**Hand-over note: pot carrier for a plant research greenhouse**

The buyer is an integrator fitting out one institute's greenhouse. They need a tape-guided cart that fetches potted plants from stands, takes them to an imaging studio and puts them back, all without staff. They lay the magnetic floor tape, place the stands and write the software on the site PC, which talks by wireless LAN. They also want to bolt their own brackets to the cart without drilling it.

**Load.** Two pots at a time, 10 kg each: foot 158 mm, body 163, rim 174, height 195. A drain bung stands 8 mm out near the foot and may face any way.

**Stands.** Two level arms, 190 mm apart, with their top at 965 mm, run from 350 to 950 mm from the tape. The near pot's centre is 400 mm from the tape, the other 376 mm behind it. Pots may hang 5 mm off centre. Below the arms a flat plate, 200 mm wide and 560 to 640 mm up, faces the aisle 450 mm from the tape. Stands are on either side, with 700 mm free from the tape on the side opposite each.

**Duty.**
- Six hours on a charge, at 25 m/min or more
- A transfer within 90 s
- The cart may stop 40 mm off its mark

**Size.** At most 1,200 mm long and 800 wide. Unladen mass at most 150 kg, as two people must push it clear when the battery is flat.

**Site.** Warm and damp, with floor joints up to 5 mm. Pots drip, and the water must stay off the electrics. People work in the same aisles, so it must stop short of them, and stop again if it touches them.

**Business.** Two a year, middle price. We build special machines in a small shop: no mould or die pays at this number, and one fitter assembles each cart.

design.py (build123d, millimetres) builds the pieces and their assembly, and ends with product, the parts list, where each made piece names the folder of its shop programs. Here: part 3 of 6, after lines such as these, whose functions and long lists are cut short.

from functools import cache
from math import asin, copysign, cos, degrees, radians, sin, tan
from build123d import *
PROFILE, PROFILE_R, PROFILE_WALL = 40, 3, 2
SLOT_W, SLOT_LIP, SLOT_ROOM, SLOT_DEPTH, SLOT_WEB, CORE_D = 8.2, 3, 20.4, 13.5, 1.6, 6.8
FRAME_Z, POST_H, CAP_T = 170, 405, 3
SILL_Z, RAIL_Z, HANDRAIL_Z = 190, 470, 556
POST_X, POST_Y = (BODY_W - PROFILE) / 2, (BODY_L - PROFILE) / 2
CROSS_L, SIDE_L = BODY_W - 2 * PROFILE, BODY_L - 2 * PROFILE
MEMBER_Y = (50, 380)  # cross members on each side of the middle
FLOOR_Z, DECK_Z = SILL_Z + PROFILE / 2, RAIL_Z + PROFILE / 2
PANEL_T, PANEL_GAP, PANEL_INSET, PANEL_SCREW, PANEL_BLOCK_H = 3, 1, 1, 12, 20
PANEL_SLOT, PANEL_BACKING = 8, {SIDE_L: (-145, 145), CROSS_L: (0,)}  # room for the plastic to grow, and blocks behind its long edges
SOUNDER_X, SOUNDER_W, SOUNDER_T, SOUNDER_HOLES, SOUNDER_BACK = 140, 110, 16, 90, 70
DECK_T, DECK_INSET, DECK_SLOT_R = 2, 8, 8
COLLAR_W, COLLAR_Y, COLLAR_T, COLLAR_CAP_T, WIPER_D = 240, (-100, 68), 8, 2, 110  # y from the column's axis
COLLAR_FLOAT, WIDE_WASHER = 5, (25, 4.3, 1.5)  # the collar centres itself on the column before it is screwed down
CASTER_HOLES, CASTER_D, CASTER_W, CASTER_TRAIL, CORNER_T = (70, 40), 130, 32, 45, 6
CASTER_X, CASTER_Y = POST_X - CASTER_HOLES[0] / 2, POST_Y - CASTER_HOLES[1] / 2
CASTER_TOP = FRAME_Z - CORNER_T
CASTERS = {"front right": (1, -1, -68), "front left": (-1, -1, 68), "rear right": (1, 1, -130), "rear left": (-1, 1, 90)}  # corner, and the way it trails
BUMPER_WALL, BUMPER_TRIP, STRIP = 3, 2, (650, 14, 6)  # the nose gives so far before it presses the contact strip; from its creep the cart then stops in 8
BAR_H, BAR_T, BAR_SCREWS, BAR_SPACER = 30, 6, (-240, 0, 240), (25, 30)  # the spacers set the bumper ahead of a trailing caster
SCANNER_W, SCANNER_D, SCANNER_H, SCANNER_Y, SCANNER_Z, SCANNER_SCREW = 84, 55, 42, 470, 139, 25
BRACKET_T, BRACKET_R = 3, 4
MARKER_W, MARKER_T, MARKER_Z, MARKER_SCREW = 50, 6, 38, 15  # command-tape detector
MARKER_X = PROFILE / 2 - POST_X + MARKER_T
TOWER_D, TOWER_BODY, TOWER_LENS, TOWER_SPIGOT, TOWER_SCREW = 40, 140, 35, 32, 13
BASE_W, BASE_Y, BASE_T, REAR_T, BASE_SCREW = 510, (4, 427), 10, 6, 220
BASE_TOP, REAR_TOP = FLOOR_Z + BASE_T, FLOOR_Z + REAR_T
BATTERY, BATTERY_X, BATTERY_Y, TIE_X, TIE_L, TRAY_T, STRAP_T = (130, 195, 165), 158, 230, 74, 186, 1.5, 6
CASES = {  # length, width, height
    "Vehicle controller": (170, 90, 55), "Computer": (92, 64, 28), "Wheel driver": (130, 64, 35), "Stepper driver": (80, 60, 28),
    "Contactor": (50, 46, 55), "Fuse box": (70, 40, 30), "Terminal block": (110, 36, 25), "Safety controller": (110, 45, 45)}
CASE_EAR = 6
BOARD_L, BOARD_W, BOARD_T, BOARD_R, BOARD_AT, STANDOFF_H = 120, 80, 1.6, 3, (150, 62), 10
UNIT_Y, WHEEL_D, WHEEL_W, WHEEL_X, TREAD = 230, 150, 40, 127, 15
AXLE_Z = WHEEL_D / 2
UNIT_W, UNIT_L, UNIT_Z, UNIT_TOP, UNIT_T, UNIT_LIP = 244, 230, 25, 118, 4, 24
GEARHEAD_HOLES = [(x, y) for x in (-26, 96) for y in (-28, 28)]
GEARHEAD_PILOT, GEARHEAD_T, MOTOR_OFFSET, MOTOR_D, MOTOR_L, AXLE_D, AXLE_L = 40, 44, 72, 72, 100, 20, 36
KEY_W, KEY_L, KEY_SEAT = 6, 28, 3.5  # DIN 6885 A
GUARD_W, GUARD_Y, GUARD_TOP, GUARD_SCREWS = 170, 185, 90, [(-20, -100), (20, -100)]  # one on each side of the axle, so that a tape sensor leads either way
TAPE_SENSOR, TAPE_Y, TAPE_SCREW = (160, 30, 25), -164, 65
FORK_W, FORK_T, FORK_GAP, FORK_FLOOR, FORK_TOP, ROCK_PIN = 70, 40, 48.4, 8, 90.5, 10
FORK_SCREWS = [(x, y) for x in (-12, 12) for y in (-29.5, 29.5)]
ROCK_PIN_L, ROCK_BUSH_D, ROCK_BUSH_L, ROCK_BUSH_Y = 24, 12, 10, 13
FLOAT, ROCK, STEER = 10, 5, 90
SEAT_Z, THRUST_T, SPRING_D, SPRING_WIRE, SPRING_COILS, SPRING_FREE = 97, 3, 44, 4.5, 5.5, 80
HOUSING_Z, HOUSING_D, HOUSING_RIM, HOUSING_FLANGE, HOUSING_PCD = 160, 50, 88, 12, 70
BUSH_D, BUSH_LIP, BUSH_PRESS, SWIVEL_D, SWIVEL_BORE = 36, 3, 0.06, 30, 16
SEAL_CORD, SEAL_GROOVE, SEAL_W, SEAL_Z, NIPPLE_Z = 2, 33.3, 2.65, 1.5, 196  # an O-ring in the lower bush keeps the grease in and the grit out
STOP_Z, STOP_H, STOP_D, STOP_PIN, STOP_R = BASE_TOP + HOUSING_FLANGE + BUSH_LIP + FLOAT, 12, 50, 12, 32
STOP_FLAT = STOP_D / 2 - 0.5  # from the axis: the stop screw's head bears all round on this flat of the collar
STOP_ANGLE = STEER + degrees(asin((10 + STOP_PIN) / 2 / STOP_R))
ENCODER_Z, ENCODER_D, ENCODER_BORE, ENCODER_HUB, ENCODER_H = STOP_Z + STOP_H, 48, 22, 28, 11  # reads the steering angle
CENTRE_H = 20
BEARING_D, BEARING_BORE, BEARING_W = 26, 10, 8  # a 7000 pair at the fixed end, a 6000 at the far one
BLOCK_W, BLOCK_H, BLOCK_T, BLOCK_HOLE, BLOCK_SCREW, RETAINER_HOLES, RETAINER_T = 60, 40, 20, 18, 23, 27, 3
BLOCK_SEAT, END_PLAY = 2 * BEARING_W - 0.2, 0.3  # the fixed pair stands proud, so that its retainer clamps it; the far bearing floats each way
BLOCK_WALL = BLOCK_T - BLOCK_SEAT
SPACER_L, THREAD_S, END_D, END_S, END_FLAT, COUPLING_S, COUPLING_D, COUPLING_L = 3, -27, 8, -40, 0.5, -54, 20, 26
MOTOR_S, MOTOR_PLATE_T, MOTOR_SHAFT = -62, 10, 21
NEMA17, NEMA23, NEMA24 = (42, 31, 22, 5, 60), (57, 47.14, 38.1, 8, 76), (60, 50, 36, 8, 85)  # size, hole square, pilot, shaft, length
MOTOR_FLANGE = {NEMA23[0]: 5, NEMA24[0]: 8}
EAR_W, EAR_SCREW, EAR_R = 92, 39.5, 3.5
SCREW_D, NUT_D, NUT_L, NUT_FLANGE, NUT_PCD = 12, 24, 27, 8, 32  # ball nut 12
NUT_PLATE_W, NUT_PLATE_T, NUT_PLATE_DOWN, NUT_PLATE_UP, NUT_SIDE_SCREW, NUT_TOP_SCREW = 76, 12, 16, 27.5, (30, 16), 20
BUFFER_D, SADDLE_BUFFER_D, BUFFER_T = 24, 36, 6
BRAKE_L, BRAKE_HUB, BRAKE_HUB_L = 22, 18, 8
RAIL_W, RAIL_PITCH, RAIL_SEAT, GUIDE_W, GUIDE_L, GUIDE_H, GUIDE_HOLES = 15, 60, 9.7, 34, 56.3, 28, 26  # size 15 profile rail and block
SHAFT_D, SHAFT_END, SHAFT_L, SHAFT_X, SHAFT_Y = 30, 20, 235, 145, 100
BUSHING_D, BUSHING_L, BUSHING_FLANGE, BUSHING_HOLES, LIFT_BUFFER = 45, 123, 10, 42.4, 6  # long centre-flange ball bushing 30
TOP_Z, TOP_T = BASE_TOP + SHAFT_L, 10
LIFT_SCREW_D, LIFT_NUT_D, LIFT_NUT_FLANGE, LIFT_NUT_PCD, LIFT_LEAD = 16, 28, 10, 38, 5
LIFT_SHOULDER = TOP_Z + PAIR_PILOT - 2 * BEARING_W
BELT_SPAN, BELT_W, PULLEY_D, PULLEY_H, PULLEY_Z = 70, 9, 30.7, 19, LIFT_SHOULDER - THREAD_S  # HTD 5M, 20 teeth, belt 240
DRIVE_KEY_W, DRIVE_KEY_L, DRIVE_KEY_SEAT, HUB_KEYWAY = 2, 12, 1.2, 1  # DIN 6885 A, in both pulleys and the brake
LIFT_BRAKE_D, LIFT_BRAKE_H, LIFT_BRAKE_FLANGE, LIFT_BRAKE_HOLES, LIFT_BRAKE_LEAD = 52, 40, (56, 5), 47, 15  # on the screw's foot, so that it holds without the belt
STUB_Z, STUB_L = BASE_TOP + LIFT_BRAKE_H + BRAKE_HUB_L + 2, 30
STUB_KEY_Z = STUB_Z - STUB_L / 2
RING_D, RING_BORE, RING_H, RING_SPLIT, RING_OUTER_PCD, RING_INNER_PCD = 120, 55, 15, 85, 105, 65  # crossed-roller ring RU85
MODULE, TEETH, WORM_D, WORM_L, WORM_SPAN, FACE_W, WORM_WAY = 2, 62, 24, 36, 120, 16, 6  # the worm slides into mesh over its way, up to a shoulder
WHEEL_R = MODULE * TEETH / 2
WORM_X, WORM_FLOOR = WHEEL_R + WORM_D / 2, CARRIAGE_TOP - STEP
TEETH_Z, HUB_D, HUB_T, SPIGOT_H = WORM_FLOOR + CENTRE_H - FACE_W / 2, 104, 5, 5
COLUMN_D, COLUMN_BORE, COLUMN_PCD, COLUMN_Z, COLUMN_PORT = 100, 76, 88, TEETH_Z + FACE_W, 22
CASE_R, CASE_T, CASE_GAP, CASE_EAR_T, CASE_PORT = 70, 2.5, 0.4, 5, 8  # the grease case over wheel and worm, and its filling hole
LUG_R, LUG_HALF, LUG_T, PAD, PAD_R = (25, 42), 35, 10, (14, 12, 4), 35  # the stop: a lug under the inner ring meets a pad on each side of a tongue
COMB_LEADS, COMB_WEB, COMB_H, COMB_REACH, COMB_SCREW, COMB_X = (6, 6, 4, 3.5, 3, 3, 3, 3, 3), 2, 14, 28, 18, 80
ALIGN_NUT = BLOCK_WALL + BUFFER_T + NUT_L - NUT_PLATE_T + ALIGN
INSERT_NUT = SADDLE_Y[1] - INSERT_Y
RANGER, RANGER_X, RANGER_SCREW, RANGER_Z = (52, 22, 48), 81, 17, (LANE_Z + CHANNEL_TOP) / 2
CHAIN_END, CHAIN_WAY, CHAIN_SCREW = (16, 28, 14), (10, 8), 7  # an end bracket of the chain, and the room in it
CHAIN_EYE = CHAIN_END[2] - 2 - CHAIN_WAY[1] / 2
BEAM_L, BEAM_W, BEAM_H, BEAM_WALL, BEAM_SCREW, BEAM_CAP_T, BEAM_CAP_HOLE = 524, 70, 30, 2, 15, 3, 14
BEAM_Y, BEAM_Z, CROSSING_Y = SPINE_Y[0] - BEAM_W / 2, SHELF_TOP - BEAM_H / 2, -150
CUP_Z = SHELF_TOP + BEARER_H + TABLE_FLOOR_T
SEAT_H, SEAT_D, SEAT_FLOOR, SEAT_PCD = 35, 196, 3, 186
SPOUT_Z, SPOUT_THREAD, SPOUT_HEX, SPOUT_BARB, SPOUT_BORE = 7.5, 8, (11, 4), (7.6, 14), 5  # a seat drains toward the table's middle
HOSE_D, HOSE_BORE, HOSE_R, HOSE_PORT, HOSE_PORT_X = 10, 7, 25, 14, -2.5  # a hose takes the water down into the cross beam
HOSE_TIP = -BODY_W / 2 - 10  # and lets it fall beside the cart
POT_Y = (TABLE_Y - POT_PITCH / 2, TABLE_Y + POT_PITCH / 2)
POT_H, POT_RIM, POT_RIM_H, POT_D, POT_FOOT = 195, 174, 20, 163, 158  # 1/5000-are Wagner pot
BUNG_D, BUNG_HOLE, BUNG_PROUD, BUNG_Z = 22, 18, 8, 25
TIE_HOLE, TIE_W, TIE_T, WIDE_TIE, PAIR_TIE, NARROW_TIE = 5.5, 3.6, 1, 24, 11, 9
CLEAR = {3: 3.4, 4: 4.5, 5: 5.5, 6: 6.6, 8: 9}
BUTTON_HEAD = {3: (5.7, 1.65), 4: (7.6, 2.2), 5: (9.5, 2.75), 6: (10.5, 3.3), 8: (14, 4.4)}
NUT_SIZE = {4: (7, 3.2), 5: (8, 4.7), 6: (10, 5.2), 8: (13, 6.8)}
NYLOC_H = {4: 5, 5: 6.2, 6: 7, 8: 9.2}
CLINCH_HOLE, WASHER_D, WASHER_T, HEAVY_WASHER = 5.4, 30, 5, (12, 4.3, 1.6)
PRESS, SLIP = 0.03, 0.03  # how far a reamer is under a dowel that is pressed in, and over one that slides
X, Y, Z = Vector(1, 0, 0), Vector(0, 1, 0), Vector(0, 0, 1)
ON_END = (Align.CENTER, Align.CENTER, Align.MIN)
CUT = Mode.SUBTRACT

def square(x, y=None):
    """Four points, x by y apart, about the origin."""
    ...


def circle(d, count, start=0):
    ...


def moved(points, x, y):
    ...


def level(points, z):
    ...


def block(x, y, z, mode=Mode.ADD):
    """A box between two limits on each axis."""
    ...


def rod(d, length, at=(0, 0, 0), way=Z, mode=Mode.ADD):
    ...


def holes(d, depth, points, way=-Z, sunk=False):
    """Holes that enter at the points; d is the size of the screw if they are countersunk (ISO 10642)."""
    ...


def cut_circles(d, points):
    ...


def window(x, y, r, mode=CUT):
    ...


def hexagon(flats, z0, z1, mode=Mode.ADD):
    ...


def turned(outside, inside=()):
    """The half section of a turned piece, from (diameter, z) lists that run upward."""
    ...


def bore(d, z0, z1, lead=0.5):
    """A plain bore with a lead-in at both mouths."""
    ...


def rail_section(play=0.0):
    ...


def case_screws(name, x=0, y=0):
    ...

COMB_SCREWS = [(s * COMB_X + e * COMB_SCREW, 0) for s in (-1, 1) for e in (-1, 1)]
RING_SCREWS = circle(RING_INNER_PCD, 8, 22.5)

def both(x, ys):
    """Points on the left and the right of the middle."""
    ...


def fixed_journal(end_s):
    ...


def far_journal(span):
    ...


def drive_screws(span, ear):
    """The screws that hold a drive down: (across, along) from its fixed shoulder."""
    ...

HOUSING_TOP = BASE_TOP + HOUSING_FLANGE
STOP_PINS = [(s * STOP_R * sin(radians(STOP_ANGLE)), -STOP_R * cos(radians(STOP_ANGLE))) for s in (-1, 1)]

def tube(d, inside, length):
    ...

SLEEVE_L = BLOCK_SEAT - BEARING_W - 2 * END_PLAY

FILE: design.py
@cache
def make_button_screw(d, length):
    head, height = BUTTON_HEAD[d]
    with BuildPart() as screw:
        revolve(turned([(d, -length), (d, 0), (head, 0), (head, 0.15 * height), (0.88 * head, 0.45 * height), (0.72 * d + 0.5, height)]), Axis.Z)
        hexagon(0.6 * d, 0.4 * height, height, CUT)
    return screw.part


@cache
def make_sunk_screw(d, length):
    with BuildPart() as screw:
        revolve(turned([(d, -length), (d, -0.62 * d), (2.24 * d, 0)]), Axis.Z)
        hexagon(0.6 * d, -0.4 * d, 0, CUT)
    return screw.part


@cache
def make_hexagon_bolt(d, length):
    with BuildPart() as bolt:
        rod(d, length, way=-Z)
        hexagon(NUT_SIZE[d][0], 0, 0.66 * d)
    return bolt.part


@cache
def make_pin(d, length, way=1):
    """A dowel above z = 0, or a set screw or threaded rod below it."""
    with BuildPart() as pin:
        rod(d, length, way=Z * way)
    return pin.part


@cache
def make_nut(d, flats, height):
    with BuildPart() as nut:
        hexagon(flats, 0, height)
        rod(d, height, mode=CUT)
    return nut.part


@cache
def make_nyloc_nut(d):
    flats, height = NUT_SIZE[d]
    with BuildPart() as nut:
        hexagon(flats, 0, height)
        rod(0.8 * flats, NYLOC_H[d])
        rod(d, NYLOC_H[d], mode=CUT)
    return nut.part


@cache
def make_heavy_washer():
    return tube(*HEAVY_WASHER)


@cache
def make_wide_washer():
    return tube(*WIDE_WASHER)


@cache
def make_grease_nipple():
    with BuildPart() as nipple:
        revolve(turned([(6, -5.5), (6, 0), (4.8, 3), (4.8, 6), (6.5, 7.5), (6.5, 8.5), (4, 10.5)]), Axis.Z)
        hexagon(7, 0, 3)
    return nipple.part


@cache
def make_case_plug():
    with BuildPart() as plug:
        revolve(turned([(CASE_PORT - 1, -6), (CASE_PORT + 0.6, -5), (CASE_PORT + 0.6, 0), (CASE_PORT + 5, 0), (CASE_PORT + 5, 2)]), Axis.Z)
    return plug.part


@cache
def make_cable_tie(span, grip):
    """Drawn tight round a plate and the leads under it; the plate's far face lies on z = 0."""
    with BuildPart() as tie:
        with BuildSketch(Plane.XZ):
            with Locations((0, -grip / 2)):
                RectangleRounded(span + 2 * TIE_T, grip + 2 * TIE_T, TIE_T)
                Rectangle(span, grip, mode=CUT)
        extrude(amount=TIE_W / 2, both=True)
    return tie.part


@cache
def make_clinch_nut():
    with BuildPart() as nut:
        revolve(turned([(CLINCH_HOLE, -0.9), (CLINCH_HOLE, 0), (7.9, 0), (7.9, 2)], [(4, -0.9), (4, 2)]), Axis.Z)
    return nut.part


@cache
def make_slot_nut(d):
    """Its origin is at the slot's mouth; it slides along x."""
    with BuildPart() as nut:
        block((-10, 10), (-8, 8), (-9, -SLOT_LIP))
        block((-10, 10), (-3.9, 3.9), (-SLOT_LIP, -1))
        rod(d, 9, way=-Z, mode=CUT)
    return nut.part


PANEL_FACE = PROFILE / 2 - PANEL_INSET - PANEL_T


@cache
def make_panel_block():
    """Its head locks in a post's slot, along y; the panel lies on +x."""
    span = (-PANEL_BLOCK_H / 2, PANEL_BLOCK_H / 2)
    with BuildPart() as piece:
        block((-9, PANEL_FACE), span, (0, PANEL_SCREW + 9))
        block((-SLOT_W / 2, SLOT_W / 2), span, (-SLOT_LIP, 0))
        block((-8, 8), span, (-7, -SLOT_LIP))
        holes(5, 12, [(PANEL_FACE, 0, PANEL_SCREW)], -X)
    return piece.part


@cache
def make_post_cap():
    with BuildPart() as cap:
        with BuildSketch():
            RectangleRounded(PROFILE, PROFILE, PROFILE_R)
        extrude(amount=CAP_T)
        chamfer(cap.edges().group_by(Axis.Z)[-1], 1)
        rod(CORE_D + 0.4, 10, way=-Z)  # the ribs of this pin are drawn smooth
    return cap.part


@cache
def make_caster_plate():
    with BuildPart() as plate:
        with BuildSketch():
            RectangleRounded(CASTER_HOLES[0] + 24, CASTER_HOLES[1] + 24, 8)
            cut_circles(CLEAR[8], square(*CASTER_HOLES))
        extrude(amount=-4)
        revolve(turned([(22, -23), (22, -20.1), (14, -20.1), (14, -15), (58, -15), (62, -11), (56, -4)]), Axis.Z)
    return plate.part


CASTER_DROP = CASTER_TOP - CASTER_D / 2


@cache
def make_caster_fork():
    inside = CASTER_W / 2 + 3
    with BuildPart() as fork:
        with BuildSketch(Plane.XZ) as cheek:
            Polygon((-22, -15.1), (-22, -34), (CASTER_TRAIL - 10, -CASTER_DROP - 12), (CASTER_TRAIL + 20, -CASTER_DROP - 12), (CASTER_TRAIL + 3, -58), (22, -34), (22, -15.1), align=None)
            fillet(cheek.vertices().group_by(Axis.Y)[0], 11)
        extrude(amount=inside + 3, both=True)
        block((-50, 80), (-inside, inside), (-130, -20), CUT)
        rod(60, 4.9, (0, 0, -20))
        rod(14.1, 10, (0, 0, -22), mode=CUT)
        rod(12, 2 * inside, (CASTER_TRAIL, -inside, -CASTER_DROP), Y)
        for s in (-1, 1):
            rod(17, 6, (CASTER_TRAIL, s * (inside + 3), -CASTER_DROP), Y * s)
    return fork.part


def tyre(d, inside, width, r):
    with BuildPart() as ring:
        Cylinder(d / 2, width)
        fillet(ring.edges().filter_by(GeomType.CIRCLE), r)
        Cylinder(inside / 2, width, mode=CUT)
    return ring.part


@cache
def make_caster_tyre():
    return tyre(CASTER_D, CASTER_D - 36, CASTER_W, 11)


@cache
def make_caster_hub():
    rim, w = CASTER_D - 36, CASTER_W / 2
    half = [(30, -w - 2.9), (34, -7), (rim - 14, -7), (rim - 6, -w), (rim, -w)]
    with BuildPart() as hub:
        revolve(turned([*half, *[(d, -z) for d, z in half[::-1]]], [(12.1, -w - 2.9), (12.1, w + 2.9)]), Axis.Z)
    return hub.part


SHOULDER = WHEEL_X - UNIT_W / 2 + UNIT_T


@cache
def make_gear_motor():
    """Its mounting face lies on z = 0, the motor toward +x."""
    with BuildPart() as case:
        with BuildSketch():
            window((-38, MOTOR_OFFSET + 40), (-40, 40), 8, Mode.ADD)
        extrude(amount=-GEARHEAD_T)
        rod(GEARHEAD_PILOT, UNIT_T)
        rod(MOTOR_D, MOTOR_L, (MOTOR_OFFSET, 0, -GEARHEAD_T), -Z)
        rod(14, 6, (MOTOR_OFFSET, 0, -GEARHEAD_T - MOTOR_L), -Z)
        rod(6, MOTOR_D / 2 + 24, (MOTOR_OFFSET, 0, 12 - GEARHEAD_T - MOTOR_L), X)  # the brake's release lever, drawn as part of the case
        rod(12, 16, (MOTOR_OFFSET + MOTOR_D / 2 + 24, 0, 12 - GEARHEAD_T - MOTOR_L), X)
        holes(25.1, 30 + UNIT_T, [(0, 0, UNIT_T)])
        holes(6, 14, level(GEARHEAD_HOLES, 0))
    return case.part


def key_body(mode=Mode.ADD):
    with BuildSketch(Plane((0, AXLE_D / 2 - KEY_SEAT, SHOULDER + AXLE_L / 2), x_dir=Z, z_dir=Y)) as sketch:
        SlotOverall(KEY_L, KEY_W)
    extrude(sketch.sketch, KEY_W, mode=mode)


@cache
def make_gear_motor_shaft():
    with BuildPart() as shaft:
        revolve(turned([(25, -29.9), (25, SHOULDER), (AXLE_D, SHOULDER), (AXLE_D, SHOULDER + AXLE_L - 0.5), (AXLE_D - 1, SHOULDER + AXLE_L)]), Axis.Z)
        key_body(CUT)
        holes(8, 18, [(0, 0, SHOULDER + AXLE_L)])
    return shaft.part


@cache
def make_wheel_key():
    with BuildPart() as key:
        key_body()
    return key.part


@cache
def make_wheel_core():
    rim, w, hub = WHEEL_D - 2 * TREAD, WHEEL_W / 2, AXLE_L + 1 - WHEEL_W / 2
    with BuildPart() as core:
        revolve(turned([(40, -w), (44, -5), (rim - 16, -5), (rim - 10, -w), (rim, -w), (rim, w), (rim - 10, w), (rim - 16, 5), (44, 5), (40, hub)], bore(AXLE_D + 0.02, -w, hub)), Axis.Z)
        block((-KEY_W / 2, KEY_W / 2), (0, AXLE_D / 2 + 2.8), (-w, w), CUT)
    return core.part


@cache
def make_wheel_tyre():
    return tyre(WHEEL_D, WHEEL_D - 2 * TREAD, WHEEL_W, 5)


@cache
def make_tape_sensor():
    with BuildPart() as sensor:
        Box(*TAPE_SENSOR, align=ON_END)
        rod(9, 6, (50, 0, TAPE_SENSOR[2]))
        holes(4, 11, level(both(TAPE_SCREW, [0]), 0), Z)
    return sensor.part


@cache
def make_encoder_rotor():
    return tube(ENCODER_HUB, ENCODER_BORE, ENCODER_H)


@cache
def make_encoder_stator():
    """It rises and falls with the shaft; its fork slides on a stop pin, which keeps it from turning."""
    with BuildPart() as stator:
        rod(ENCODER_D, ENCODER_H - 2, (0, 0, 1))
        with BuildSketch(Plane.XY.offset(3).rotated((0, 0, STOP_ANGLE - 90))):
            window((0, STOP_R + STOP_PIN / 2 + 2), (-STOP_PIN / 2 - 4, STOP_PIN / 2 + 4), 1, Mode.ADD)
            with Locations((STOP_R + 10, 0)):
                SlotCenterToCenter(20, STOP_PIN + 0.06, mode=CUT)
        extrude(amount=4)
        rod(6, ENCODER_D / 2 + 4, (0, 0, ENCODER_H / 2), -Y)
        holes(ENCODER_HUB + 0.1, ENCODER_H, [(0, 0, ENCODER_H)])
    return stator.part


@cache
def make_rock_pin():
    """Its lead-in is at the far end, its pulling thread on z = 0."""
    with BuildPart() as pin:
        revolve(turned([(ROCK_PIN, 0), (ROCK_PIN, ROCK_PIN_L - 2), (ROCK_PIN - 1, ROCK_PIN_L)]), Axis.Z)
        holes(6, 10, [(0, 0, 0)], Z)
    return pin.part


@cache
def make_rock_bush():
    return tube(ROCK_BUSH_D + PRESS, ROCK_PIN + SLIP + 0.02, ROCK_BUSH_L)


@cache
def make_swivel_seal():
    with BuildPart() as ring:
        Torus((SWIVEL_D + SEAL_CORD) / 2, SEAL_CORD / 2)
    return ring.part


@cache
def make_marker_sensor():
    with BuildPart() as sensor:
        Box(50, 25, 30, align=ON_END)
        rod(9, 6, (0, 12.5, 15), Y)
        holes(4, 11, level(both(MARKER_SCREW, [0]), 0), Z)
    return sensor.part


@cache
def make_obstacle_sensor():
    with BuildPart() as sensor:
        Box(SCANNER_W, SCANNER_D, SCANNER_H)
        with Locations(*[(x, -SCANNER_D / 2, 0) for x in (-26, 0, 26)]):
            Box(18, 2, SCANNER_H - 12, mode=CUT)
        for s in (-1, 1):
            holes(4, 11, [(s * SCANNER_W / 2, y, 0) for y in (-15, 15)], -X * s)
        rod(9, 4, (0, SCANNER_D / 2, 0), Y)
    return sensor.part


@cache
def make_bumper_switch():
    with BuildPart() as strip:
        Box(*STRIP, align=ON_END)
    return strip.part


@cache
def make_tower_body():
    with BuildPart() as body:
        revolve(turned([(TOWER_D, 0), (TOWER_D, 22), (TOWER_D - 2, 23), (TOWER_D - 2, 26), (TOWER_D, 27), (TOWER_D, TOWER_BODY)]), Axis.Z)
        holes(4, 11, level(both(TOWER_SCREW, [0]), 0), Z)
        holes(TOWER_SPIGOT, 5, [(0, 0, TOWER_BODY)])
    return body.part

@cache
def make_tower_lens(top):
    with BuildPart() as lens:
        rod(TOWER_D, TOWER_LENS)
        chamfer(lens.edges().filter_by(GeomType.CIRCLE), 1)
        rod(TOWER_SPIGOT + 0.04, 4, way=-Z)  # the tiers lock by a twist; their bayonet is drawn as a pressed spigot
        if not top:
            holes(TOWER_SPIGOT, 5, [(0, 0, TOWER_LENS)])
    return lens.part


@cache
def make_sounder():
    with BuildPart() as sounder:
        with BuildSketch():
            RectangleRounded(SOUNDER_W, SOUNDER_W, 6)
        extrude(amount=SOUNDER_T, taper=12)
        rod(SOUNDER_BACK, 40, way=-Z)
        holes(68, 3, [(0, 0, SOUNDER_T)])
        with BuildSketch(Plane.XY.offset(SOUNDER_T - 3)):
            for x in range(-24, 25, 8):
                with Locations((x, 0)):
                    SlotOverall(2 * (31 ** 2 - x ** 2) ** 0.5, 3, rotation=90)
        extrude(amount=-3, mode=CUT)
        holes(4, 11, level(square(SOUNDER_HOLES), 0), Z)
    return sounder.part


@cache
def make_grommet(hole, wall):
    with BuildPart() as grommet:
        revolve(turned([(hole, -2), (hole + 2, 0), (hole, 0), (hole, wall), (hole + 5, wall), (hole + 3, wall + 2)], [(hole - 3.5, -2), (hole - 3.5, wall + 2)]), Axis.Z)
    return grommet.part


@cache
def make_edge_grommet(length, width):
    """Lines a cable way in the deck."""
    with BuildPart() as grommet:
        for lip, z, height in ((1, -1.5, 1.5), (0, 0, DECK_T), (3, DECK_T, 1.5)):
            with BuildSketch(Plane.XY.offset(z)):
                RectangleRounded(length + 2 * lip, width + 2 * lip, DECK_SLOT_R + lip)
                RectangleRounded(length - 3, width - 3, DECK_SLOT_R - 1.5, mode=CUT)
            extrude(amount=height)
    return grommet.part


@cache
def make_panel_switch(*head):
    """A 22 mm panel device with the given head above its bezel."""
    with BuildPart() as switch:
        revolve(turned([(20, -40), (20, -12), (22, -12), (22, 0), (29, 0), (29, 5), *head]), Axis.Z)
    return switch.part


@cache
def make_battery():
    with BuildPart() as battery:
        Box(*BATTERY, align=ON_END)
        fillet(battery.edges().filter_by(Axis.Z), 5)
        for s in (-1, 1):
            rod(16, 8, (0, s * 75, BATTERY[2]))
    return battery.part


SOCKET_H, PLUG_L = 8, 20


@cache
def make_case(name):
    """A boxed unit with two mounting ears and a row of keyed sockets on top."""
    length, width, height = CASES[name]
    with BuildPart() as case:
        Box(length, width, height, align=ON_END)
        fillet(case.edges().filter_by(Axis.Z), 2)
        Box(length + 4 * CASE_EAR, 20, 2, align=ON_END)
        with Locations((0, 0, height)):
            Box(length - 8, 12, SOCKET_H, align=ON_END)
        holes(CLEAR[4], 2, level(case_screws(name), 2))
    return case.part


@cache
def make_standoff():
    with BuildPart() as standoff:
        hexagon(5.5, 0, STANDOFF_H)
        rod(3, 6, way=-Z)
        holes(3, 7, [(0, 0, STANDOFF_H)])
    return standoff.part


@cache
def make_stepper(size, spacing, pilot, shaft, length):
    """Its flange lies on z = 0; the encoder and the socket are at the rear."""
    with BuildPart() as motor:
        with BuildSketch():
            RectangleRounded(size, size, 3)
        extrude(amount=-length)
        rod(pilot, 1.6)
        block((-8, 8), (-size / 2 - 10, 0), (-length, PLUG_L - length))
        holes(shaft + 0.1, 41.6, [(0, 0, 1.6)])
        if size in MOTOR_FLANGE:
            with Locations(*level(square(size), -MOTOR_FLANGE[size])):
                Box(19, 19, length, align=(Align.CENTER, Align.CENTER, Align.MAX), mode=CUT)
            holes(CLEAR[4], MOTOR_FLANGE[size], level(square(spacing), 0))
        else:
            holes(3, 4.5, level(square(spacing), 0))
    return motor.part


def drive_key(z, way, mode=Mode.ADD):
    """The key of an 8 mm shaft along z, or its seat, on the side that looks that way."""
    with BuildSketch(Plane(way * (END_D / 2 - DRIVE_KEY_SEAT) + Z * z, x_dir=Z, z_dir=way)) as sketch:
        SlotOverall(DRIVE_KEY_L, DRIVE_KEY_W)
    extrude(sketch.sketch, DRIVE_KEY_W, mode=mode)


def hub_keyway(length):
    block((-END_D / 2 - HUB_KEYWAY, 0), (-DRIVE_KEY_W / 2, DRIVE_KEY_W / 2), (0, length), CUT)


@cache
def make_drive_key():
    with BuildPart() as key:
        drive_key(0, -X)
    return key.part


@cache
def make_stepper_shaft(d, length, keyed=False):
    with BuildPart() as shaft:
        rod(d, length + 39.9, (0, 0, -39.9))
        block((-d, d), (d / 2 - END_FLAT, d), (length - 15, length), CUT)
        if keyed:
            drive_key(length - PULLEY_H / 2, -Y, CUT)
    return shaft.part


@cache
def make_coupling(motor_d):
    with BuildPart() as coupling:
        half = COUPLING_L / 2
        revolve(turned([(COUPLING_D, 0), (COUPLING_D, 9), (COUPLING_D - 3, 9), (COUPLING_D - 3, COUPLING_L - 9), (COUPLING_D, COUPLING_L - 9), (COUPLING_D, COUPLING_L)],
                       [(motor_d, 0), (motor_d, half + 0.5), (END_D, half + 0.5), (END_D, COUPLING_L)] if motor_d < END_D else [(END_D, 0), (END_D, COUPLING_L)]), Axis.Z)
    return coupling.part


@cache
def make_ball_screw(span, braked=False):
    """The screw's maker machines the ends."""
    with BuildPart() as screw:
        revolve(turned([*fixed_journal(END_S), (SCREW_D, 0), (SCREW_D, span + END_PLAY), *far_journal(span)]), Axis.Z)  # the ball track is drawn plain
        if braked:
            rod(END_D, BLOCK_SEAT + BRAKE_L + BRAKE_HUB_L, (0, 0, span))
    return screw.part


@cache
def make_lift_screw():
    """It hangs from its bearings; its maker machines a keyed end for the pulley, and a keyed stub for the brake."""
    end, foot = THREAD_S - PULLEY_H, LIFT_SHOULDER - STUB_Z
    with BuildPart() as screw:
        revolve(turned([*fixed_journal(end), (SCREW_D, 0), (LIFT_SCREW_D, 3), (LIFT_SCREW_D, foot), (END_D, foot), (END_D, foot + STUB_L - 1),
                        (END_D - 2, foot + STUB_L)]), Axis.Z)  # the ball track is drawn plain
        block((END_D / 2 - END_FLAT, END_D), (-END_D, END_D), (end, end + 15), CUT)
        for s in (end + PULLEY_H / 2, LIFT_SHOULDER - STUB_KEY_Z):
            drive_key(s, -X, CUT)
    return screw.part


@cache
def make_worm():
    """Its maker machines the ends. Thread and teeth are drawn plain, at their pitch diameters."""
    near, far, neck = (WORM_SPAN - WORM_L) / 2, (WORM_SPAN + WORM_L) / 2, 14
    with BuildPart() as worm:
        revolve(turned([*fixed_journal(END_S), (neck, 0), (neck, near), (WORM_D, near), (WORM_D, far), (neck, far), (neck, WORM_SPAN + END_PLAY), *far_journal(WORM_SPAN)]), Axis.Z)
    return worm.part


@cache
def make_worm_wheel():
    """A rim whose throat wraps the worm; the hub's flange lies in its underside."""
    rim = 2 * (WHEEL_R + MODULE)
    with BuildPart() as wheel:
        revolve(turned([(rim, 0), (rim, FACE_W)], [(HUB_D + 0.4, 0), (HUB_D + 0.4, HUB_T), *bore(COLUMN_BORE, HUB_T, FACE_W)]), Axis.Z)
        with Locations((0, 0, FACE_W / 2)):
            Torus(WORM_X, WORM_D / 2 + 0.1, mode=CUT)
        holes(CLEAR[5], FACE_W, level(circle(COLUMN_PCD, 6), FACE_W))
    return wheel.part


@cache
def make_stop_pad():
    with BuildPart() as pad:
        Box(*PAD, align=ON_END)
    return pad.part


@cache
def make_brake_case():
    """Takes the place of the far bearing's retainer."""
    with BuildPart() as case:
        with BuildSketch():
            RectangleRounded(RETAINER_HOLES + 11, RETAINER_HOLES + 11, 4)
            Circle(BRAKE_HUB / 2 + 0.1, mode=CUT)
            cut_circles(CLEAR[4], square(RETAINER_HOLES))
        extrude(amount=BRAKE_L)
        rod(6, 8, (RETAINER_HOLES / 2, 0, BRAKE_L / 2), X)
    return case.part


@cache
def make_brake_hub():
    return tube(BRAKE_HUB, END_D, BRAKE_L + BRAKE_HUB_L - 2)


@cache
def make_lift_brake_case():
    """Its flange lies on z = 0; the lead of coil and encoder leaves toward +y."""
    side, t = LIFT_BRAKE_FLANGE
    with BuildPart() as case:
        with BuildSketch():
            RectangleRounded(side, side, 4)
            cut_circles(CLEAR[4], square(LIFT_BRAKE_HOLES))
        extrude(amount=t)
        rod(LIFT_BRAKE_D, LIFT_BRAKE_H)
        rod(SHAFT_END - 0.04, 2, way=-Z)
        rod(8, side / 2 + 4, (0, 0, LIFT_BRAKE_LEAD), Y)
        holes(BRAKE_HUB + 0.2, LIFT_BRAKE_H - t, [(0, 0, LIFT_BRAKE_H)])
    return case.part


@cache
def make_lift_brake_hub():
    length = LIFT_BRAKE_H - LIFT_BRAKE_FLANGE[1] + BRAKE_HUB_L - 1
    with BuildPart() as hub:
        revolve(turned([(BRAKE_HUB, 0), (BRAKE_HUB, length)], bore(END_D, 0, length)), Axis.Z)
        hub_keyway(length)
    return hub.part


@cache
def make_chain_end():
    """It is screwed down by its floor, on z = 0."""
    with BuildPart() as bracket:
        Box(*CHAIN_END, align=ON_END)
        with Locations((0, 0, CHAIN_EYE)):
            Box(CHAIN_WAY[0], CHAIN_END[1], CHAIN_WAY[1], mode=CUT)
        holes(4, CHAIN_EYE, [(0, s * CHAIN_SCREW, 0) for s in (-1, 1)], Z)
    return bracket.part


@cache
def make_spout():
    """A hose tail; its thread lies below z = 0."""
    (flats, height), (barb, length) = SPOUT_HEX, SPOUT_BARB
    with BuildPart() as spout:
        revolve(turned([(8, -SPOUT_THREAD), (8, 0), (barb, 0), (barb, height + length - 3), (HOSE_BORE - 0.5, height + length)]), Axis.Z)  # its barbs are drawn smooth
        hexagon(flats, 0, height)
        holes(SPOUT_BORE, SPOUT_THREAD + height + length, [(0, 0, height + length)])
    return spout.part


@cache
def make_drain_hose(end):
    """From the front (-1) or the rear (1) seat's spout down into the cross beam, and out of its left end."""
    start, y = Vector(0, POT_Y[end > 0] - end * (SEAT_D / 2 + SPOUT_HEX[1]), CUP_Z + SPOUT_Z), BEAM_Y + end * BEAM_CAP_HOLE
    with BuildPart() as hose:
        with BuildLine() as way:
            FilletPolyline(start, (0, y, start.Z), (0, y, BEAM_Z), (HOSE_TIP, y, BEAM_Z), (HOSE_TIP, y, BEAM_Z - HOSE_R - 5), radius=HOSE_R)
        with BuildSketch(Plane(start, z_dir=Y)):
            Circle(HOSE_D / 2)
            Circle(HOSE_BORE / 2, mode=CUT)
        sweep(path=way.line)
    return hose.part


@cache
def make_ball_nut(d, body, length, flange, flats, pcd, bolt):
    """The flange stands on z = 0, the body hangs below."""
    with BuildPart() as nut:
        with BuildSketch():
            Circle(pcd / 2 + bolt)
            Rectangle(2 * pcd, flats, mode=Mode.INTERSECT)
        extrude(amount=flange)
        rod(body, length, way=-Z)
        holes(d + 0.1, length + flange, [(0, 0, flange)])
        holes(CLEAR[bolt], flange, level(circle(pcd, 4, 45), flange))
    return nut.part


@cache
def make_bearing_inner(count=1):
    return tube(15.1, BEARING_BORE, count * BEARING_W)


@cache
def make_bearing_outer(count=1):
    return tube(BEARING_D, 15.7, count * BEARING_W)


@cache
def make_rail(start, end, *screws):
    with BuildPart() as rail:
        extrude(rail_section().moved(Pos(start, 0, 0)), end - start, dir=X)
        with Locations(*[(x, 0, RAIL_W) for x in screws]):
            CounterBoreHole(CLEAR[4] / 2, 3.75, RAIL_W - RAIL_SEAT)
    return rail.part


@cache
def make_guide_block():
    with BuildPart() as guide:
        block((-GUIDE_L / 2, GUIDE_L / 2), (0.5 - GUIDE_W / 2, GUIDE_W / 2 - 0.5), (4.3, GUIDE_H - 1))
        block((-20, 20), (-GUIDE_W / 2, GUIDE_W / 2), (4.3, GUIDE_H))
        extrude(rail_section(0.04), GUIDE_L, both=True, mode=CUT)
        holes(4, 7, level(square(GUIDE_HOLES), GUIDE_H))
    return guide.part


@cache
def make_lift_shaft():
    end, top = SHAFT_END - 0.02, SHAFT_L + TOP_T - 1
    with BuildPart() as shaft:
        revolve(turned([(end - 1, 1 - BASE_T), (end, 1.5 - BASE_T), (end, 0), (SHAFT_D, 0), (SHAFT_D, SHAFT_L), (end, SHAFT_L), (end, top - 0.5), (end - 1, top)]), Axis.Z)
        holes(8, 20, [(0, 0, top)])
        holes(8, 20, [(0, 0, 1 - BASE_T)], Z)
    return shaft.part


@cache
def make_ball_bushing():
    """The flange hangs below z = 0."""
    with BuildPart() as bushing:
        with BuildSketch():
            Rectangle(58, 58)
            Circle(37, mode=Mode.INTERSECT)
            cut_circles(CLEAR[6], square(BUSHING_HOLES))
        extrude(amount=-BUSHING_FLANGE)
        rod(BUSHING_D, BUSHING_L, (0, 0, -(BUSHING_L + BUSHING_FLANGE) / 2))
        holes(SHAFT_D + 0.05, BUSHING_L, [(0, 0, (BUSHING_L - BUSHING_FLANGE) / 2)])
    return bushing.part


@cache
def make_pulley():
    with BuildPart() as pulley:
        revolve(turned([(36, 0), (36, 1), (PULLEY_D, 1), (PULLEY_D, BELT_W + 2), (36, BELT_W + 2), (36, BELT_W + 3), (24, BELT_W + 3), (24, PULLEY_H)], [(END_D + 0.02, 0), (END_D + 0.02, PULLEY_H)]), Axis.Z)
        holes(4, 12, [(12, 0, PULLEY_H - 3.5)], -X)
        hub_keyway(PULLEY_H)
    return pulley.part


@cache
def make_belt():
    with BuildPart() as belt:
        with BuildSketch():
            SlotCenterToCenter(BELT_SPAN, PULLEY_D + 3.4, rotation=90)
            SlotCenterToCenter(BELT_SPAN, PULLEY_D, rotation=90, mode=CUT)
        extrude(amount=BELT_W)
    return belt.part


RING_SEAT = 9.6


@cache
def make_ring_outer():
    with BuildPart() as ring:
        revolve(turned([(RING_D, 0), (RING_D, RING_H)], [(RING_SPLIT + 0.1, 0), (RING_SPLIT + 0.1, RING_H)]), Axis.Z)
        with Locations(*level(circle(RING_OUTER_PCD, 8), RING_H)):
            CounterBoreHole(CLEAR[5] / 2, 4.75, RING_H - RING_SEAT)
    return ring.part


@cache
def make_ring_inner():
    with BuildPart() as ring:
        revolve(turned([(RING_SPLIT, 0), (RING_SPLIT, RING_H)], bore(RING_BORE, 0, RING_H)), Axis.Z)
        holes(5, RING_H, level(RING_SCREWS, RING_H))
    return ring.part


@cache
def make_column_wiper():
    """Its lip is 0.3 tight on the column."""
    tip = COLLAR_T + COLLAR_CAP_T + 1
    with BuildPart() as wiper:
        revolve(turned([(WIPER_D + 0.4, 0), (WIPER_D + 0.4, COLLAR_T), (WIPER_D - 5, COLLAR_T), (COLUMN_D + 2, tip)], [(COLUMN_D + 3, 0), (COLUMN_D + 2, COLLAR_T), (COLUMN_D - 0.6, tip)]), Axis.Z)
    return wiper.part


@cache
def make_port_bush():
    with BuildPart() as bush:
        revolve(turned([(COLUMN_PORT + 0.2, -12), (COLUMN_PORT + 0.2, 0), (COLUMN_PORT + 3, 0), (COLUMN_PORT + 3, 1.5)], bore(COLUMN_PORT - 2, -12, 1.5)), Axis.Z)
    return bush.part


@cache
def make_distance_sensor():
    """Its back lies on z = 0."""
    with BuildPart() as sensor:
        with BuildSketch():
            RectangleRounded(RANGER[0], RANGER[2], 3)
        extrude(amount=RANGER[1])
        holes(14, 1.5, [(0, y, RANGER[1]) for y in (-11, 11)])
        with Locations(*level(both(RANGER_SCREW, [0]), RANGER[1])):
            CounterBoreHole(CLEAR[4] / 2, 4, 4)
    return sensor.part


@cache
def make_pot():
    wall, rim = 2.5, POT_H - POT_RIM_H
    with BuildPart() as pot:
        revolve(turned([(POT_FOOT - 4, 0), (POT_FOOT, 2), (POT_D, rim - 15), (POT_D, rim), (POT_RIM, rim), (POT_RIM, POT_H - 1), (POT_RIM - 2, POT_H)],
                       [(0, 0), (0, wall), (POT_FOOT - 2 * wall, wall), (POT_D - 2 * wall, rim - 15), (POT_D - 2 * wall, rim + wall), (POT_RIM - 3 * wall, rim + 2 * wall), (POT_RIM - 3 * wall, POT_H)]), Axis.Z)
        holes(BUNG_HOLE, POT_D / 2, [(0, POT_D / 2, BUNG_Z)], -Y)
    return pot.part


@cache
def make_bung():
    """Its shoulder lies on z = 0."""
    with BuildPart() as bung:
        revolve(turned([(BUNG_HOLE + 0.4, -2.5), (BUNG_HOLE + 0.4, 0), (BUNG_D - 1, 0), (BUNG_D, BUNG_PROUD - 1), (BUNG_D - 2, BUNG_PROUD)]), Axis.Z)
    return bung.part


@cache
def make_soil():
    wall, rim = 2.5, POT_H - POT_RIM_H
    with BuildPart() as soil:
        revolve(turned([(POT_FOOT - 2 * wall - 0.2, wall), (POT_D - 2 * wall - 0.2, rim - 15), (POT_D - 2 * wall - 0.2, rim + 2 * wall), (60, POT_H - 6)]), Axis.Z)
    return soil.part


# ---- Where every copy goes, the body it moves with, and the order of assembly

AT, BODIES, JOINS, ORDER = {}, {"frame": []}, [], []
JOINTS, STOPS, COUPLES, SPRINGS, DRIVES, CABLES = [], [], [], [], [], []
FRAME = ("frame", Location())  # a mount: the body, and the origin that places are given from


def at(point, z=Z, x=None):
    return Plane(point, x_dir=x, z_dir=z).location


def spot(on, point):
    return [round(v, 3) for v in (on[1] * Pos(point)).position]


def heading(on, way):
    return [round(v, 4) for v in (on[1] * Pos(way)).position - on[1].position]


def put(piece, places, way=Z, travel=60, on=FRAME, join=None):
    """One step of the order. join: (the copy that these are joined to, how)."""
    names = []
    for place in places:
        AT.setdefault(piece, []).append(on[1] * place)
        names.append(f"{piece}-{len(AT[piece])}")
    BODIES.setdefault(on[0], []).extend(names)
    JOINS.extend([name, *join] for name in names if join)
    return {"put": names, "from": heading(on, way), "travel": travel}


def unit(first, *others):
    """The parts of one bought unit go in together."""
    return first | {"put": [name for step in (first, *others) for name in step["put"]]}


def name(step, k=0):
    return step["put"][k]


def group(title, steps, way=Z, travel=60, on=FRAME):
    ORDER.append({"group": title, "steps": steps})
    return {"put": ["@" + title], "from": heading(on, way), "travel": travel}


def screws(kind, d, length, points, way=Z, on=FRAME):
    """Screws whose heads bear at the points and face that way."""
    return put(f"{kind} M{d}x{length}", [at(p, way) for p in points], way, length + 3, on)


def nuts(piece, points, way=Z, on=FRAME, travel=25):
    return put(piece, [at(p, way) for p in points], way, travel, on)


def cable_tie(plate, point, span, grip, way=Z, across=X, on=FRAME):
    """Ties leads to a plate through its holes; the loop lies on the point, on the side that looks that way."""
    return {"put": put(f"Cable tie {span}x{grip}", [at(point, way, across)], on=on, join=(plate, "tie"))["put"], "in_place": "tied"}


def joint(title, kind, parent, on, point, axis, **more):
    JOINTS.append({"name": title, "type": kind, "on": parent, "moves": on[0], "at": spot(on, point), "axis": heading(on, axis), **more})


def rail(title, piece, centre, along, length, way, travel, slot_nuts=(), panel=None):
    """A rail with its slot nuts, and the end screws whose heads slide down the slots of its neighbours. panel: the slot that backs one, and the way it faces."""
    steps = [put(piece, [at(centre, along, X if along == Y else Y)])]
    for s in PANEL_BACKING[length] if panel else ():
        steps.append(put("Panel block", [at(centre + panel[0] * (PROFILE / 2) + along * s, *panel)], along, length, join=(name(steps[0]), "clamp")))
    for s, d, side in sorted(((s, d, side) for d, side, places in slot_nuts for s in places), key=lambda nut: nut[0]):
        steps.append(put(f"Slot nut M{d}", [at(centre + side * (PROFILE / 2) + along * s, side, along)], along, length))
    steps += [screws("Button screw", 8, 20, [centre + end * (length / 2 + SLOT_LIP)], end) for end in (along, -along)]
    return group(title, steps, way, travel)


ENDS, SIDES = {"front": -1, "rear": 1}, {"left": -1, "right": 1}
WALLS = {"front": (-Y, X, CROSS_L, POST_Y), "rear": (Y, -X, CROSS_L, POST_Y), "left": (-X, -Y, SIDE_L, POST_X), "right": (X, Y, SIDE_L, POST_X)}  # out, along, span, distance


def facing(end, y, z=0):
    """The rear end repeats the front, turned half round."""
    return Pos(0, ENDS[end] * y, z) * Rot(0, 0, 90 + 90 * ENDS[end])


def build_chassis():
    caster_y, caster_x = POST_Y - CASTER_HOLES[1], POST_X - CASTER_HOLES[0]
    sill = lambda side: rail(f"{side} sill", "Sill", Vector(SIDES[side] * POST_X, 0, SILL_Z), Y, SIDE_L, Y, SIDE_L + 30, [(8, -Z, (-caster_y, caster_y))], (Z, X * SIDES[side]))
    steps = [sill("left")]
    for k, y in enumerate(sorted(s * y for s in (-1, 1) for y in MEMBER_Y)):
        if y == MEMBER_Y[0]:
            steps += [put("Slot nut M5", [at((MARKER_X - MARKER_T, s * MARKER_SCREW, SILL_Z), X, Y)], Y, SIDE_L) for s in (-1, 1)]
        steps.append(rail(f"cross member {k + 1}", "Cross member", Vector(0, y, SILL_Z), X, CROSS_L, Y, SIDE_L, [(8, Z, (-BASE_SCREW, BASE_SCREW))]))
    steps += [sill("right"), put("Post", [Pos(x, y, FRAME_Z) for x, y in square(2 * POST_X, 2 * POST_Y)], Z, 80)]
    for end, e in ENDS.items():
        slot_nuts = [(8, -Z, (-caster_x, caster_x)), (5, -Z, (-SCANNER_SCREW, SCANNER_SCREW)), (5, Y * e, BAR_SCREWS)]
        steps.append(rail(f"{end} end rail", "Cross rail", Vector(0, e * POST_Y, SILL_Z), X, CROSS_L, -Z, 80, slot_nuts, (Z, Y * e)))
    for corner, (s, e, trail) in CASTERS.items():
        base = Pos(s * CASTER_X, e * CASTER_Y, CASTER_TOP)
        fixed, fork = ("frame", base), (f"{corner} caster", base * Rot(0, 0, trail))
        wheel = (f"{corner} caster wheel", fork[1] * at((CASTER_TRAIL, 0, -CASTER_DROP), Y))
        bolts, aside = [Vector(p) for p in level(square(*CASTER_HOLES), -4)], Vector(heading(fork, Y))  # each bolt comes in beside the fork
        steps += [put("Corner plate", [Pos()], -Z, 30, fixed),
                  unit(put("Caster plate", [Pos()], -Z, 60, fixed), put("Caster fork", [Pos()], on=fork), put("Caster hub", [Pos()], on=wheel), put("Caster tyre", [Pos()], on=wheel)),
                  *[{"put": screws("Hexagon bolt", 8, 20, [p], -Z, fixed)["put"], "path": [[0, 0, -23], [80 * copysign(1, aside.dot(p)) * c for c in aside]]} for p in bolts],
                  nuts("Nyloc nut M8", [(-s * CASTER_HOLES[0] / 2, -e * CASTER_HOLES[1] / 2, CORNER_T)], on=fixed, travel=50)]
        joint(fork[0], "hinge", "frame", fork, (0, 0, -17), Z)
        joint(wheel[0], "hinge", fork[0], wheel, (0, 0, 0), Z)
    for piece, e, t in (("Handler base", -1, BASE_T), ("Battery base", 1, REAR_T)):
        steps += [put(piece, [Pos(0, 0, FLOOR_Z)], Z, 400), screws("Cap screw", 8, t + 10, level(both(BASE_SCREW, [e * y for y in MEMBER_Y]), FLOOR_Z + t))]
    return steps + [put("Housing shim", [Pos(0, UNIT_Y, REAR_TOP)])]


def build_drive_unit(end):
    base = facing(end, UNIT_Y)
    fixed, swivel, frame = ("frame", base), (f"{end} swivel", base), (f"{end} unit", base)
    housing = put("Swivel housing", [Pos()], on=fixed)
    lower = put("Swivel bush", [Pos(0, 0, HOUSING_Z - BUSH_LIP)], -Z, 40, fixed, (name(housing), "press"))
    upper = put("Swivel bush", [at((0, 0, HOUSING_TOP + BUSH_LIP), -Z)], Z, 40, fixed, (name(housing), "press"))
    seal = {"put": put("Swivel seal", [Pos(0, 0, HOUSING_Z - BUSH_LIP + SEAL_Z + SEAL_W / 2)], on=fixed)["put"], "in_place": "opened"}
    pins = put(f"Dowel {STOP_PIN}x60", [Pos(x, y, BASE_TOP) for x, y in STOP_PINS], Z, 20, fixed, (name(housing), "press"))
    steps = [group(f"{end} swivel housing", [housing, lower, upper, seal, pins], Z, 90), screws("Button screw", 6, 22, level(circle(HOUSING_PCD, 4, 45), HOUSING_TOP), on=fixed),
             nuts("Grease nipple", [(HOUSING_D / 2, 0, NIPPLE_Z)], X, fixed)]

    parts = [put("Drive frame", [Pos()], on=frame)]
    for side, turn in (("outer", 0), ("inner", 180)):
        on = (frame[0], base * Rot(0, 0, turn))
        guard = [put("Sensor guard", [Pos()], on=on), put("Tape sensor", [Pos(0, TAPE_Y, UNIT_Z)], on=on), screws("Button screw", 4, 12, level(both(TAPE_SCREW, [TAPE_Y]), UNIT_Z - BRACKET_T), -Z, on)]
        parts += [group(f"{end} {side} tape sensor", guard, -Z, 80), screws("Button screw", 5, 14, level(GUARD_SCREWS, UNIT_Z - BRACKET_T), -Z, on),
                  nuts("Nyloc nut M5", level(GUARD_SCREWS, UNIT_Z + UNIT_T), on=on)]
    for s in (1, -1):
        side = "right" if s * ENDS[end] < 0 else "left"
        axle = base * at((s * (UNIT_W / 2 - UNIT_T), 0, AXLE_Z), X * s, Y * s)
        case, wheel = (frame[0], axle), (f"{end} {side} wheel", axle)
        motor = unit(put("Gear motor", [Pos()], on=case), put("Gear motor shaft", [Pos()], on=wheel))
        middle = Pos(0, 0, SHOULDER + WHEEL_W / 2)
        parts += [{"put": motor["put"], "path": [heading(case, -Z * (SHOULDER + AXLE_L + 1)), [0, 0, 120]]},
                  screws("Button screw", 6, 12, level(GEARHEAD_HOLES, UNIT_T), on=case), put("Wheel key", [Pos()], Y, 20, wheel),
                  unit(put("Wheel core", [middle], Z, 50, wheel), put("Wheel tyre", [middle], on=wheel)),
                  put("Shaft washer", [Pos(0, 0, SHOULDER + AXLE_L + 1)], Z, 20, wheel), screws("Button screw", 8, 20, [(0, 0, SHOULDER + AXLE_L + 1 + WASHER_T)], on=wheel)]
        JOINTS.append({"name": wheel[0], "type": "hinge", "on": frame[0], "moves": wheel[0], "at": spot(wheel, (0, 0, 0)), "axis": [1, 0, 0]})
        DRIVES.append({"joint": wheel[0], "by": motor["put"], "rated": 4.9, "peak": 9, "speed": 382, "brake": True})  # 60 W at 3000 rpm through 30:1; 30 m/min
    fork = put("Rock fork", [at((FORK_T / 2, 0, UNIT_Z + UNIT_T), -X, -Y)], on=frame)
    shaft = put("Swivel shaft", [Pos()], on=swivel)
    bushes = [put("Rock bush", [at((0, s * ROCK_BUSH_Y, AXLE_Z), Y * s)], Y * s, 20, swivel, (name(shaft), "press")) for s in (-1, 1)]
    trunnions = [put("Rock pin", [at((0, s * FORK_W / 2, AXLE_Z), -Y * s)], Y * s, 30, frame, (name(fork), "press")) for s in (-1, 1)]
    washer, spring = put("Thrust washer", [Pos(0, 0, SEAT_Z)], Z, 180, swivel), put("Wheel spring", [Pos(0, 0, SEAT_Z + THRUST_T)], Z, 180, swivel)
    parts += [group(f"{end} rock fork", [fork, group(f"{end} swivel shaft", [shaft, *bushes], Z, 40), *trunnions], Z, 110),
              screws("Button screw", 6, 12, level(FORK_SCREWS, UNIT_Z), -Z, frame), washer, spring]
    steps.append(group(f"{end} drive unit", parts, -Z, 270))
    collar = put("Stop collar", [Pos(0, 0, STOP_Z)], Z, 40, swivel)
    stop_screw = screws("Cap screw", 6, 16, [(0, -STOP_FLAT, STOP_Z + STOP_H / 2)], -Y, swivel)
    rider = (f"{end} encoder", base)
    encoder = unit(put("Encoder rotor", [Pos(0, 0, ENCODER_Z)], Z, 30, swivel, (name(shaft), "clamp")), put("Encoder stator", [Pos(0, 0, ENCODER_Z)], on=rider))

    floating, steering, rocking = f"{end} float", f"{end} steering", f"{end} rocking"  # a unit steers by the speeds of its two wheels, and has no motor for it
    joint(floating, "slide", "frame", rider, (0, 0, FLOOR_Z), Z, range=[-FLOAT, FLOAT])
    joint(steering, "hinge", rider[0], swivel, (0, 0, ENCODER_Z + ENCODER_H / 2), Z, range=[-STEER, STEER])
    joint(rocking, "hinge", swivel[0], frame, (0, 0, AXLE_Z), Y, range=[-ROCK, ROCK], holds_by="load")
    for s, pin, bush, meets in zip((-1, 1), pins["put"], (upper, lower), (collar, shaft)):
        STOPS.extend([{"joint": steering, "at": s * STEER, "between": [name(stop_screw), pin]}, {"joint": floating, "at": s * FLOAT, "between": [name(meets), name(bush)]},
                      {"joint": rocking, "at": s * ROCK, "between": [name(fork), name(shaft)]}])
    SPRINGS.append({"copy": name(spring), "from": [swivel[0], spot(swivel, (0, 0, SEAT_Z + THRUST_T))], "to": ["frame", spot(fixed, (0, 0, HOUSING_Z - BUSH_LIP))]})
    return steps + [collar, stop_screw, encoder]


def bearing(kind, s, way, fixed, spin):
    return unit(put(f"{kind} outer ring", [Pos(0, 0, s)], way, 70, fixed), put(f"{kind} inner ring", [Pos(0, 0, s)], on=spin))


def bearing_block(place, way, fixed, buffer=None):
    """Returns the step and the block's buffer."""
    housing = put("Bearing block", [place], way, 70, fixed)
    if not buffer:
        return housing, None
    rubber = put(buffer, [place * Pos(0, 0, -BUFFER_T)], -way, 20, fixed, (name(housing), "glue"))
    return group(f"buffered {name(housing)}", [housing, rubber], way, 70, fixed), name(rubber)


def thrust_pair(fixed, spin):
    """A matched angular-contact pair, clamped on the journal by a spacer and a lock nut."""
    return [bearing("Thrust pair", -2 * BEARING_W, -Z, fixed, spin), put("Bearing spacer", [Pos(0, 0, -2 * BEARING_W - SPACER_L)], -Z, 40, spin),
            nuts("Bearing nut", [(0, 0, -2 * BEARING_W - SPACER_L)], -Z, spin, 35)]


def retainer(s, way, fixed):
    return [put("Bearing retainer", [at((0, 0, s), way, X)], way, 40, fixed), screws("Cap screw", 4, 12, level(square(RETAINER_HOLES), s + way.Z * RETAINER_T), way, fixed)]


def brake(s, shaft, fixed, spin):
    return [unit(put("Brake case", [Pos(0, 0, s) * Rot(0, 0, 180)], Z, 40, fixed), put("Brake hub", [Pos(0, 0, s + 2)], on=spin, join=(shaft, "clamp"))),
            screws("Cap screw", 4, 30, level(square(RETAINER_HOLES), s + BRAKE_L), Z, fixed)]


def direct_drive(title, shaft, span, large, fixed, spin, buffers=(None, None), plug=0, braked=False):
    """Bearings, coupling and motor of a screw or worm; plug turns the motor's socket from below to the side.
    Returns the steps for the bearings, those for the motor, the motor's two parts and the two buffers."""
    step, near = bearing_block(at((0, 0, BLOCK_WALL), -Z, -X), -Z, fixed, buffers[0])
    steps = [step, *thrust_pair(fixed, spin), *retainer(-2 * BEARING_W, -Z, fixed)]
    step, far = bearing_block(Pos(0, 0, span - BLOCK_WALL), Z, fixed, buffers[1])
    support = bearing("Bearing", span + END_PLAY, Z, fixed, spin)
    JOINS.append([name(support, 1), shaft, "press"])
    size, bore_d = ("57", 8) if large else ("42", 5)
    coupling = put(f"Coupling {bore_d}x8", [Pos(0, 0, COUPLING_S)], -Z, 30, spin, (shaft, "clamp"))
    motor = unit(put(f"Stepper {size}", [Pos(0, 0, MOTOR_S) * Rot(0, 0, plug)], -Z, 40, fixed), put(f"Stepper shaft {size}", [Pos(0, 0, MOTOR_S)], on=spin, join=(name(coupling), "clamp")))
    plate = put("Large motor plate" if large else "Small motor plate", [Pos(0, 0, MOTOR_S)], on=fixed)
    bolts = screws("Cap screw", 4, 14, level(square(NEMA23[1]), MOTOR_S - MOTOR_FLANGE[NEMA23[0]]), -Z, fixed) if large else screws("Cap screw", 3, 14, level(square(NEMA17[1]), MOTOR_S + MOTOR_PLATE_T), Z, fixed)
    joint(spin[0], "hinge", fixed[0], spin, (0, 0, -BEARING_W), Z)
    steps += [step, support, put("Bearing sleeve", [Pos(0, 0, span + BLOCK_SEAT - SLEEVE_L)], Z, 30, fixed)]
    steps += brake(span + BLOCK_SEAT, shaft, fixed, spin) if braked else retainer(span + BLOCK_SEAT, Z, fixed)
    return steps, [coupling, group(f"{title} motor", [plate, motor, bolts], -Z, 40, fixed)], motor["put"], (near, far)


def hold_down(span, large, fixed, extra=5):
    """extra: how much longer the screws are in a thick plate than in the insertion stage's bed."""
    blocks, ears = drive_screws(span, EAR_SCREW if large else BLOCK_SCREW)
    return [screws("Cap screw", 5, 45 + extra, [(x, BLOCK_H - CENTRE_H, s) for x, s in blocks], Y, fixed),
            screws("Cap screw", 5, (25 if large else 45) + extra, [(x, 0 if large else CENTRE_H, s) for x, s in ears], Y, fixed)]


def ball_drive(title, place, span, lead, large, parent, moving, way):
    """A ball screw with its nut plate; the large one has a brake. way: +1 if the joint counts along the screw."""
    fixed, spin, slide = (parent, place), (f"{title} screw", place), (moving, place)
    s = INSERT_NUT if large else ALIGN_NUT
    screw = unit(put(f"{title.capitalize()} screw", [Pos()], on=spin), put(f"{title.capitalize()} nut", [Pos(0, 0, s + NUT_PLATE_T)], on=slide))
    first = [screw, put("Nut plate", [Pos(0, 0, s)], -Z, s + 60, slide), screws("Cap screw", 4, 16, level(circle(NUT_PCD, 4, 45), s + NUT_PLATE_T + NUT_FLANGE), Z, slide)]
    bearings, drive, motor, buffers = direct_drive(title, name(screw), span, large, fixed, spin, ("Saddle buffer" if large else "Screw buffer", "Screw buffer"), 90 * large, large)
    COUPLES.append({"follows": spin[0], "drive": title, "ratio": -way * 360 / lead, "between": screw["put"], "unit": True})
    return first, bearings + drive, motor, buffers, name(screw, 1)


def sensors(points, way, wall, on):
    """M8 sensors whose tips lie at the points and look that way, locked on a wall so far behind the tip."""
    return [put("Limit sensor", [at(p, way) for p in points], -way, 40, on), nuts("Lock nut M8x1", [Vector(p) - way * wall for p in points], -way, on)]

def combs(y, z, on=FRAME):
    """The two combs at one end of the lift's cable loops."""
    return [put("Cable comb", [Pos(s * COMB_X, y, z) for s in (-1, 1)], Z, 30, on), screws("Cap screw", 4, 20, level(moved(COMB_SCREWS, 0, y), z + COMB_H), on=on)]
